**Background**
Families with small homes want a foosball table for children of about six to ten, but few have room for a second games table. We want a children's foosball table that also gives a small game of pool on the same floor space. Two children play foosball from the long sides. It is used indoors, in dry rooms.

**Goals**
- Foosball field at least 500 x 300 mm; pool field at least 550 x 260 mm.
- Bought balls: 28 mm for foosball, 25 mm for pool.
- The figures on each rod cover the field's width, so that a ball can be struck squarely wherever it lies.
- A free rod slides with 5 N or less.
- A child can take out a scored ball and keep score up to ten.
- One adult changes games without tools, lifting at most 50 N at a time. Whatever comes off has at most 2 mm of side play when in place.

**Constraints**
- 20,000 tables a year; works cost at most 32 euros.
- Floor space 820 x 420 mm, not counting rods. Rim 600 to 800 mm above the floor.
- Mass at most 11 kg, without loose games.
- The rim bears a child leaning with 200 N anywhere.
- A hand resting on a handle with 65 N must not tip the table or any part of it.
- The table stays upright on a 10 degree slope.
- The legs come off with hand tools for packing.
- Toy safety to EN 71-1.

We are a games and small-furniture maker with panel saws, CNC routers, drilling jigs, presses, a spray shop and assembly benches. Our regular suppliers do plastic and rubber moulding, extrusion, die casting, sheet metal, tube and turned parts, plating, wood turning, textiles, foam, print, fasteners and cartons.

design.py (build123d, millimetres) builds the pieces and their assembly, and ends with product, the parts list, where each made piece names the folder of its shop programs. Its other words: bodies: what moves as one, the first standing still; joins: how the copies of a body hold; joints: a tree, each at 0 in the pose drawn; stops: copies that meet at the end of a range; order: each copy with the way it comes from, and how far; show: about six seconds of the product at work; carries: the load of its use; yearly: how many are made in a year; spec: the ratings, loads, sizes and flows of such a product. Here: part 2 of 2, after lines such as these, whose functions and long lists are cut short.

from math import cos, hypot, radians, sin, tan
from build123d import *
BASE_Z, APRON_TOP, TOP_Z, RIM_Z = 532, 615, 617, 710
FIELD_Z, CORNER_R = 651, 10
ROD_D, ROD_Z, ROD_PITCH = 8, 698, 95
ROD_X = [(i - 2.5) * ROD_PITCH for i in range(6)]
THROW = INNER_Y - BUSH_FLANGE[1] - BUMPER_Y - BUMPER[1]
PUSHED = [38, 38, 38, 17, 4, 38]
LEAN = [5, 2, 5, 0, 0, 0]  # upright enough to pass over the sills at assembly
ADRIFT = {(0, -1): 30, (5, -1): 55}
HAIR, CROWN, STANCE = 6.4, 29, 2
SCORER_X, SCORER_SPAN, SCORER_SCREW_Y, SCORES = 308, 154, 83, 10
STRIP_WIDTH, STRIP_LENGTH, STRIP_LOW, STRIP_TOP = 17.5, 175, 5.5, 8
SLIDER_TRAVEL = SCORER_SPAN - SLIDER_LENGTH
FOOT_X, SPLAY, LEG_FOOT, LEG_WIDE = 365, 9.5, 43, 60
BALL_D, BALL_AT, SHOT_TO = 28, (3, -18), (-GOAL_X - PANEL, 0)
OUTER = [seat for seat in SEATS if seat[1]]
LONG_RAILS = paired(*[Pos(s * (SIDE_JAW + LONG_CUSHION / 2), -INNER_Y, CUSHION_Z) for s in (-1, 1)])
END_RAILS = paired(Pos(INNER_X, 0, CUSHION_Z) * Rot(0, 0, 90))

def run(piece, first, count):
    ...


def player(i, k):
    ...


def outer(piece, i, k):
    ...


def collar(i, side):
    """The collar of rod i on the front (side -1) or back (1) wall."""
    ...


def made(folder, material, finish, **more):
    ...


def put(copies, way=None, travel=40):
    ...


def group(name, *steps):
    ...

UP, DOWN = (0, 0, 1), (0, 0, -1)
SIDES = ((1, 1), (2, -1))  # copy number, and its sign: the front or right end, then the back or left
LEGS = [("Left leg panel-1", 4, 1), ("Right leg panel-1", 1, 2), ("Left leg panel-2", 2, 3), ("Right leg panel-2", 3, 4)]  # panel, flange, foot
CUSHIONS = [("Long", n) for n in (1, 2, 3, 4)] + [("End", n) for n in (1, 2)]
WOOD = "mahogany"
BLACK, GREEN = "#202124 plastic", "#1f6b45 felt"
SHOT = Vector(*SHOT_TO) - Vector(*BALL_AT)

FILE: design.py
joins, base_steps, top_steps = [["Cloth-1", "Bed-1", "glue"]], [], []
joins += [[pocket, "Bed-1", "glue"] for pocket in run("Pocket", 1, 6)]
FIELD_STRIPS = run("Side sill", 1, 2) + run("End wedge", 1, 4)

joins += [[strip, "Field-1", "glue"] for strip in FIELD_STRIPS]
top_steps.append(group("field", put("Field-1"), put(FIELD_STRIPS[:2], UP), put(FIELD_STRIPS[2:], UP)))
joins += [[*pair, "snap"] for pair in zip(run("Collar", 1, 12), run("Bush", 1, 12))]
for kind, n in CUSHIONS:
    rail, nose, cover = (f"{kind} {piece}-{n}" for piece in ("rail", "cushion", "cover"))
    way = (END_RAILS if kind == "End" else LONG_RAILS)[n - 1].y_axis.direction
    joins += [[nose, rail, "glue"], [cover, rail, "glue"]]
    base_steps.append(group(f"{kind} cushion {n}", put(rail), put(nose, way), put(cover, way)))
for n, s in SIDES:
    two, blocks = 2 * n - 1, [f"Corner block-{n}", f"Left corner block-{3 - n}"]
    joins += [[bush, f"Side wall-{n}", "press"] for bush in run("Bush", 6 * n - 5, 6)]
    joins += [[copy, f"Long apron-{n}", "glue"] for copy in run("Apron band", two, 2) + run("Long rail", two, 2)]
    joins += [[copy, f"Long apron-{n}", "glue"] for copy in run("Corner rim", two, 2) + [f"Side rim-{n}"]]
    joins += [[f"End rail-{n}", f"End apron-{n}", "glue"], [f"Wall band-{n}", f"Side wall-{n}", "glue"], [f"Oval rim-{n}", f"End wall-{n}", "glue"]]
    joins += [[f"Strap-{n}", f"End wall-{n}", "glue"], [f"Strap patch-{n}", f"End apron-{n}", "glue"]]
    joins += [["Field-1", f"Side wall-{n}", "glue"], ["Bed-1", f"Long apron-{n}", "glue"], ["Bed-1", f"End apron-{n}", "glue"]]  # the sheets tie the walls together
    joins += [[f"Corner rim-{k}", f"End apron-{n}", "glue"] for k in ((2, 3), (1, 4))[n - 1]]
    joins += [[block, f"{piece}-{n}", "glue"] for block in blocks for piece in ("End wall", "Goal wall", "Deck", "Shoulder")]
    joins += [[f"{a}-{n}", f"{b}-{n}", "glue"] for a, b in (("Goal wall", "Deck"), ("Deck", "Shoulder"), ("Shoulder", "End wall"))]
    base_steps.append(group(f"apron {n}", put(f"Long apron-{n}"), put(f"Apron band-{two}", (-s, 0, 0)), put(f"Apron band-{two + 1}", (s, 0, 0))))
    top_steps += [
        group(f"wall {n}", put(f"Side wall-{n}"), put(f"Wall band-{n}", UP, 100),
              put(run("Bush", 6 * n - 5, 6), (0, -s, 0)), put(run("Collar", 6 * n - 5, 6), (0, s, 0))),
        group(f"scorer {n}", put(f"Score strip-{n}"), put(f"Score slider-{n}", (0, -s, 0))),
        group(f"end {n}", put(f"End wall-{n}"), put(f"Oval rim-{n}", (s, 0, 0)), put(f"Strap-{n}", (s, 0, 0)), put(f"Goal cup-{n}", (-s, 0, 0)), put(run("Cup screw", two, 2), (s, 0, 0)),
              put(blocks, (-s, 0, 0)), put(f"Goal wall-{n}", (-s, 0, 0)), put(f"Deck-{n}", UP), put(f"Shoulder-{n}", (s, 0, 0)),
              put(f"@scorer {n}", UP), put(run("Score post", two, 2), UP), put(run("Scorer screw", two, 2), UP))]
for panel, flange, foot in LEGS:
    joins += [[f"Leg flange-{flange}", panel, "glue"], [f"Foot-{foot}", panel, "glue"]]
    base_steps.append(group(f"leg {foot}", put(panel), put(f"Leg flange-{flange}", (0, 1 if foot < 3 else -1, 0)), put(f"Foot-{foot}", DOWN)))
base_steps += [group("bed", put("Bed-1"), put("Cloth-1", UP), put(run("Pocket", 1, 6), DOWN)),
               put("@apron 1"), put("@bed", (0, 1, 0)), put("End apron-1", (1, 0, 0)), put("End apron-2", (-1, 0, 0)), put("@apron 2", (0, 1, 0)),
               put(run("Apron screw", 1, 4), (0, -1, 0)), put(run("Apron screw", 5, 4), (0, 1, 0)),
               *[put(f"@{kind} cushion {n}", UP) for kind, n in CUSHIONS], put(run("Corner rim", 1, 4) + run("Side rim", 1, 2), UP)]


def bolted(bolts, first, way):
    """first: the number of the first washer and nut."""
    back, count = [-v for v in way], len(bolts)
    return [put(run("Bolt washer", first, count), way), put(bolts, way), put(run("Nut washer", first, count), back), put(run("Nut", first, count), back)]


for n, s in SIDES:
    base_steps.append(put(f"Strap patch-{n}", (s, 0, 0)))
    base_steps += [put([f"@leg {k}"], DOWN, 60) for k in (2 * n - 1, 2 * n)] + bolted(run("Leg bolt", 4 * n - 3, 4), 6 * n - 5, (0, -s, 0))
for n, s in SIDES:
    out = (s * cos(radians(SPLAY)), 0, sin(radians(SPLAY)))
    base_steps += [put(f"Brace-{n}", [-v for v in out], 60)] + bolted(run("Brace bolt", 2 * n - 1, 2), 6 * n - 1, out)

bodies, joints, stops, handle_steps = {"base": []}, [], [], []
bodies["top"] = ["Field-1", *run("Bush", 1, 12), *run("Collar", 1, 12), *run("Corner washer", 1, 8), *run("Corner screw", 1, 8),
                 *[copy for piece in ("Side wall", "Wall band", "End wall", "Goal wall", "Deck", "Shoulder", "Goal cup", "Oval rim", "Score strip",
                                      "Corner block", "Left corner block", "Side sill", "Strap") for copy in run(piece, 1, 2)],
                 *[copy for piece in ("Cup screw", "Score post", "Scorer screw", "End wedge") for copy in run(piece, 1, 4)]]
# Its weight and two straps hold the top down. With the straps peeled open it is lifted right off by hand; its tongues guide it for their own length only
joints.append({"name": "lift", "type": "slide", "on": "base", "moves": "top", "at": [0, 0, TOP_Z], "axis": UP, "range": [0, 150], "lifts_off": True, "comes_out": True})
for i, x in enumerate(ROD_X):
    rod, name, s = f"Rod-{i + 1}", f"rod{i + 1}", (1, -1)[i % 2]
    figures, screws = [player(i, k) for k in (-1, 0, 1)], run("Figure screw", 3 * i + 1, 3)
    behind = Vector(-s * cos(radians(LEAN[i])), 0, sin(radians(LEAN[i])))
    bodies[name] = [rod, *figures, *screws, *run("Thrust ring", 2 * i + 1, 2), f"Grip-{i + 1}", f"Rod cap-{i + 1}"]
    joins += [[copy, rod, "press"] for copy in (f"Grip-{i + 1}", f"Rod cap-{i + 1}")]
    ends = {-1: -THROW - PUSHED[i], 1: THROW - PUSHED[i]}
    joints.append({"name": name, "type": "turn-slide", "on": "top", "moves": name, "at": [x, 0, ROD_Z], "axis": [0, s, 0],
                   "range": {"slide": list(ends.values()), "turn": [-360, 360]}, "holds_by": "hand"})  # it turns without end
    stops += [{"joint": f"{name}.slide", "at": ends[k], "between": [outer("Bumper", i, k), collar(i, k * s)]} for k in ends]
    if (i, -1) in ADRIFT:
        joints[-1]["after"] = {f"bumper{2 * i + 1}": ADRIFT[i, -1]}
    for k in ends:  # the bumpers ride loose between figure and wall
        bumper, home = f"bumper{OUTER.index((i, k)) + 1}", -k * ADRIFT.get((i, k), 0)
        bodies[bumper] = [outer("Bumper", i, k)]
        joints.append({"name": bumper, "type": "slide", "on": name, "moves": bumper, "at": [x, 0, ROD_Z], "axis": [0, s, 0], "range": sorted([home, home + ends[k]])})
    top_steps.append(group(name, put(rod), *[put(figure, (0, s, 0), 400) for figure in figures], put(screws, behind),
                           *[put(outer(piece, i, k), (0, k * s, 0), 220) for piece in ("Thrust ring", "Bumper") for k in (-1, 1)]))
    # The grip is tapped on against the rod's far end, before that gets its cap
    handle_steps += [put(f"Grip-{i + 1}", (0, -s, 0), 90), put(f"Rod cap-{i + 1}", (0, s, 0))]
for n, s in SIDES:
    bodies[f"slider{n}"] = [f"Score slider-{n}"]
    joints.append({"name": f"score{n}", "type": "slide", "on": "top", "moves": f"slider{n}", "at": [s * SCORER_X, 0, RIM_Z + STRIP_TOP], "axis": [0, s, 0],
                   "range": [0, SLIDER_TRAVEL], "holds_by": [f"Score slider-{n}", f"Score strip-{n}"]})
    stops += [{"joint": f"score{n}", "at": at_end, "between": [f"Score slider-{n}", f"Score post-{k}"]} for at_end, k in ((0, 2 * n), (SLIDER_TRAVEL, 2 * n - 1))]
bodies["ball"] = ["Ball-1"]  # it rolls freely when a boot strikes it
joints.append({"name": "shot", "type": "slide", "on": "top", "moves": "ball", "at": [*BALL_AT, FIELD_Z + BALL_D / 2], "axis": list(SHOT.normalized()),
               "range": [0, SHOT.length], "loose": True})
top_steps.append(group(
    "top", put("@wall 1"), put("@field", (0, 1, 0)), put("@end 1", (1, 0, 0)), put("@end 2", (-1, 0, 0)),
    *[put(f"@rod{i + 1}", (0, 1, 0), 160) for i in range(6)], put("@wall 2", (0, 1, 0), 160),
    *[put(run(piece, 4 * n - 3, 4), (0, -s, 0)) for n, s in SIDES for piece in ("Corner washer", "Corner screw")], *handle_steps))

product = {
    "name": "Foosball table on a pool base",
    "yearly": 20000,
    "pieces": {
        **{name: made(name.lower().replace(" ", "_"), material, finish) for material, finish, names in (
            ("MDF", WOOD, ("Long apron", "End apron", "Side wall", "End wall", "Goal wall", "Deck", "Shoulder")),
            ("MDF", "#232428 paint", ("Left leg panel", "Right leg panel", "Leg flange", "Brace")),
            ("MDF", "MDF", ("Bed", "Corner block", "Left corner block", "Long rail", "End rail")),
            ("MDF", "#35c25e paint", ("Field",)),
            ("ABS", "#35c25e plastic", ("Side sill", "End wedge")),
            ("felt", GREEN, ("Cloth", "Long cover", "End cover")),
            ("rubber NR", "black rubber", ("Long cushion", "End cushion")),
            ("ABS", "#403e45 plastic", ("Wall band", "Apron band")),
            ("ABS", BLACK, ("Pocket", "Corner rim", "Side rim", "Foot", "Goal cup", "Oval rim")),
            ("PP", BLACK, ("Thrust ring",)),
            ("acetal (POM)", BLACK, ("Bush", "Collar")),
            ("TPE", BLACK, ("Bumper",)),
            ("TPU", BLACK, ("Grip", "Rod cap")),  # Shore A 95
            ("ABS", "#a03a66 plastic", ("Score strip",)),
            ("ABS", "#2b8be6 plastic", ("Score post",)),
            ("structural steel S355", "chrome", ("Rod",)),
        ) for name in names},
        "Score slider": made("score_slider", "ABS", "#2b8be6 plastic", flexible=True),
        **{name: made("figure", "ABS", f"{colour} plastic") for name, colour in (
            ("Red figure", "#d8141e"), ("Yellow figure", "#f7e01e"), ("Blue keeper", "#23309e"), ("White keeper", "#f0f2f4"))},
        "Apron screw": {"bought": "TAPPING 3.5x32", "finish": "blackened steel"},
        "Figure screw": {"bought": "TAPPING 2.9x9.5"},
        "Cup screw": {"bought": "TAPPING 2.9x16", "finish": "blackened steel"},
        "Scorer screw": {"bought": "TAPPING 2.9x19", "finish": "blackened steel"},
        **{name: {"bought": f"furniture connector bolt M6x{length}, flat head 13, hexagon socket 4", "finish": "blackened steel", "material": "steel", "grams": 9,
                  "threads": [{"male": True, "d": 6, "pitch": 1, "from": [0, 0, 0], "to": [0, 0, -length]}]} for name, length in (("Leg bolt", 35), ("Brace bolt", 30))},
        "Corner screw": {"bought": "furniture connector wood screw 6x35, flat head 13, hexagon socket 4", "finish": "blackened steel", "material": "steel", "grams": 8,
                         "threads": [{"male": True, "d": 6, "pitch": -2.6, "from": [0, 0, 0], "to": [0, 0, -35]}]},
        **{name: {"bought": "washer 6.4 x 16 x 2", "finish": "blackened steel", "material": "steel", "grams": 2.6} for name in ("Bolt washer", "Nut washer", "Corner washer")},
        "Nut": {"bought": "ISO7040 M6", "finish": "blackened steel"},
        "Strap": {"bought": "hook-and-loop tape 40 wide, hook side, 105 long", "finish": "#202124 felt", "material": "nylon PA6", "grams": 3},
        "Strap patch": {"bought": "hook-and-loop tape 40 wide, loop side, 40 long", "finish": "#202124 felt", "material": "nylon PA6", "grams": 1.2},
        "Ball": {"bought": "table soccer ball 28 mm", "finish": "white plastic", "material": "ABS", "grams": 11},
    },
    "bodies": bodies,
    "joins": joins,
    "joints": joints,
    "stops": stops,
    "order": [*base_steps, *top_steps, put("@top", UP), put("Ball-1", UP, 100)],
    "show": [
        {"move": {"rod1.turn": 30, "rod2.slide": -70, "rod3.slide": -70, "rod5.slide": -41, "rod6.slide": -20}, "seconds": 0.9},
        {"move": {"rod1.turn": 0, "rod2.slide": 0, "rod3.slide": 0, "rod4.turn": 60, "rod5.turn": -360, "rod6.turn": 40}, "seconds": 1},
        {"move": {"rod4.turn": -27}, "seconds": 0.2, "steady": True},
        {"move": {"rod4.turn": -70, "shot": SHOT.length}, "seconds": 0.6, "steady": True},
        {"move": {"score2": SLIDER_TRAVEL / SCORES, "rod4.slide": -45, "rod4.turn": 0, "rod6.turn": 0}, "seconds": 1},
        {"move": {"lift": 150}, "seconds": 1.3},
        {"move": {"lift": 0}, "seconds": 1.1}],
    "carries": [{"on": ["Side wall-1", "Side wall-2"], "newtons": 200}],
    "spec": {"size": [None, None, ROD_Z + CROWN],
             "loads": [{"on": "Grip-5", "newtons": 65, "way": [0, 0, -1]}]},  # a child's hand; without its straps the top would tilt at 53 N on a grip that is drawn right out
}
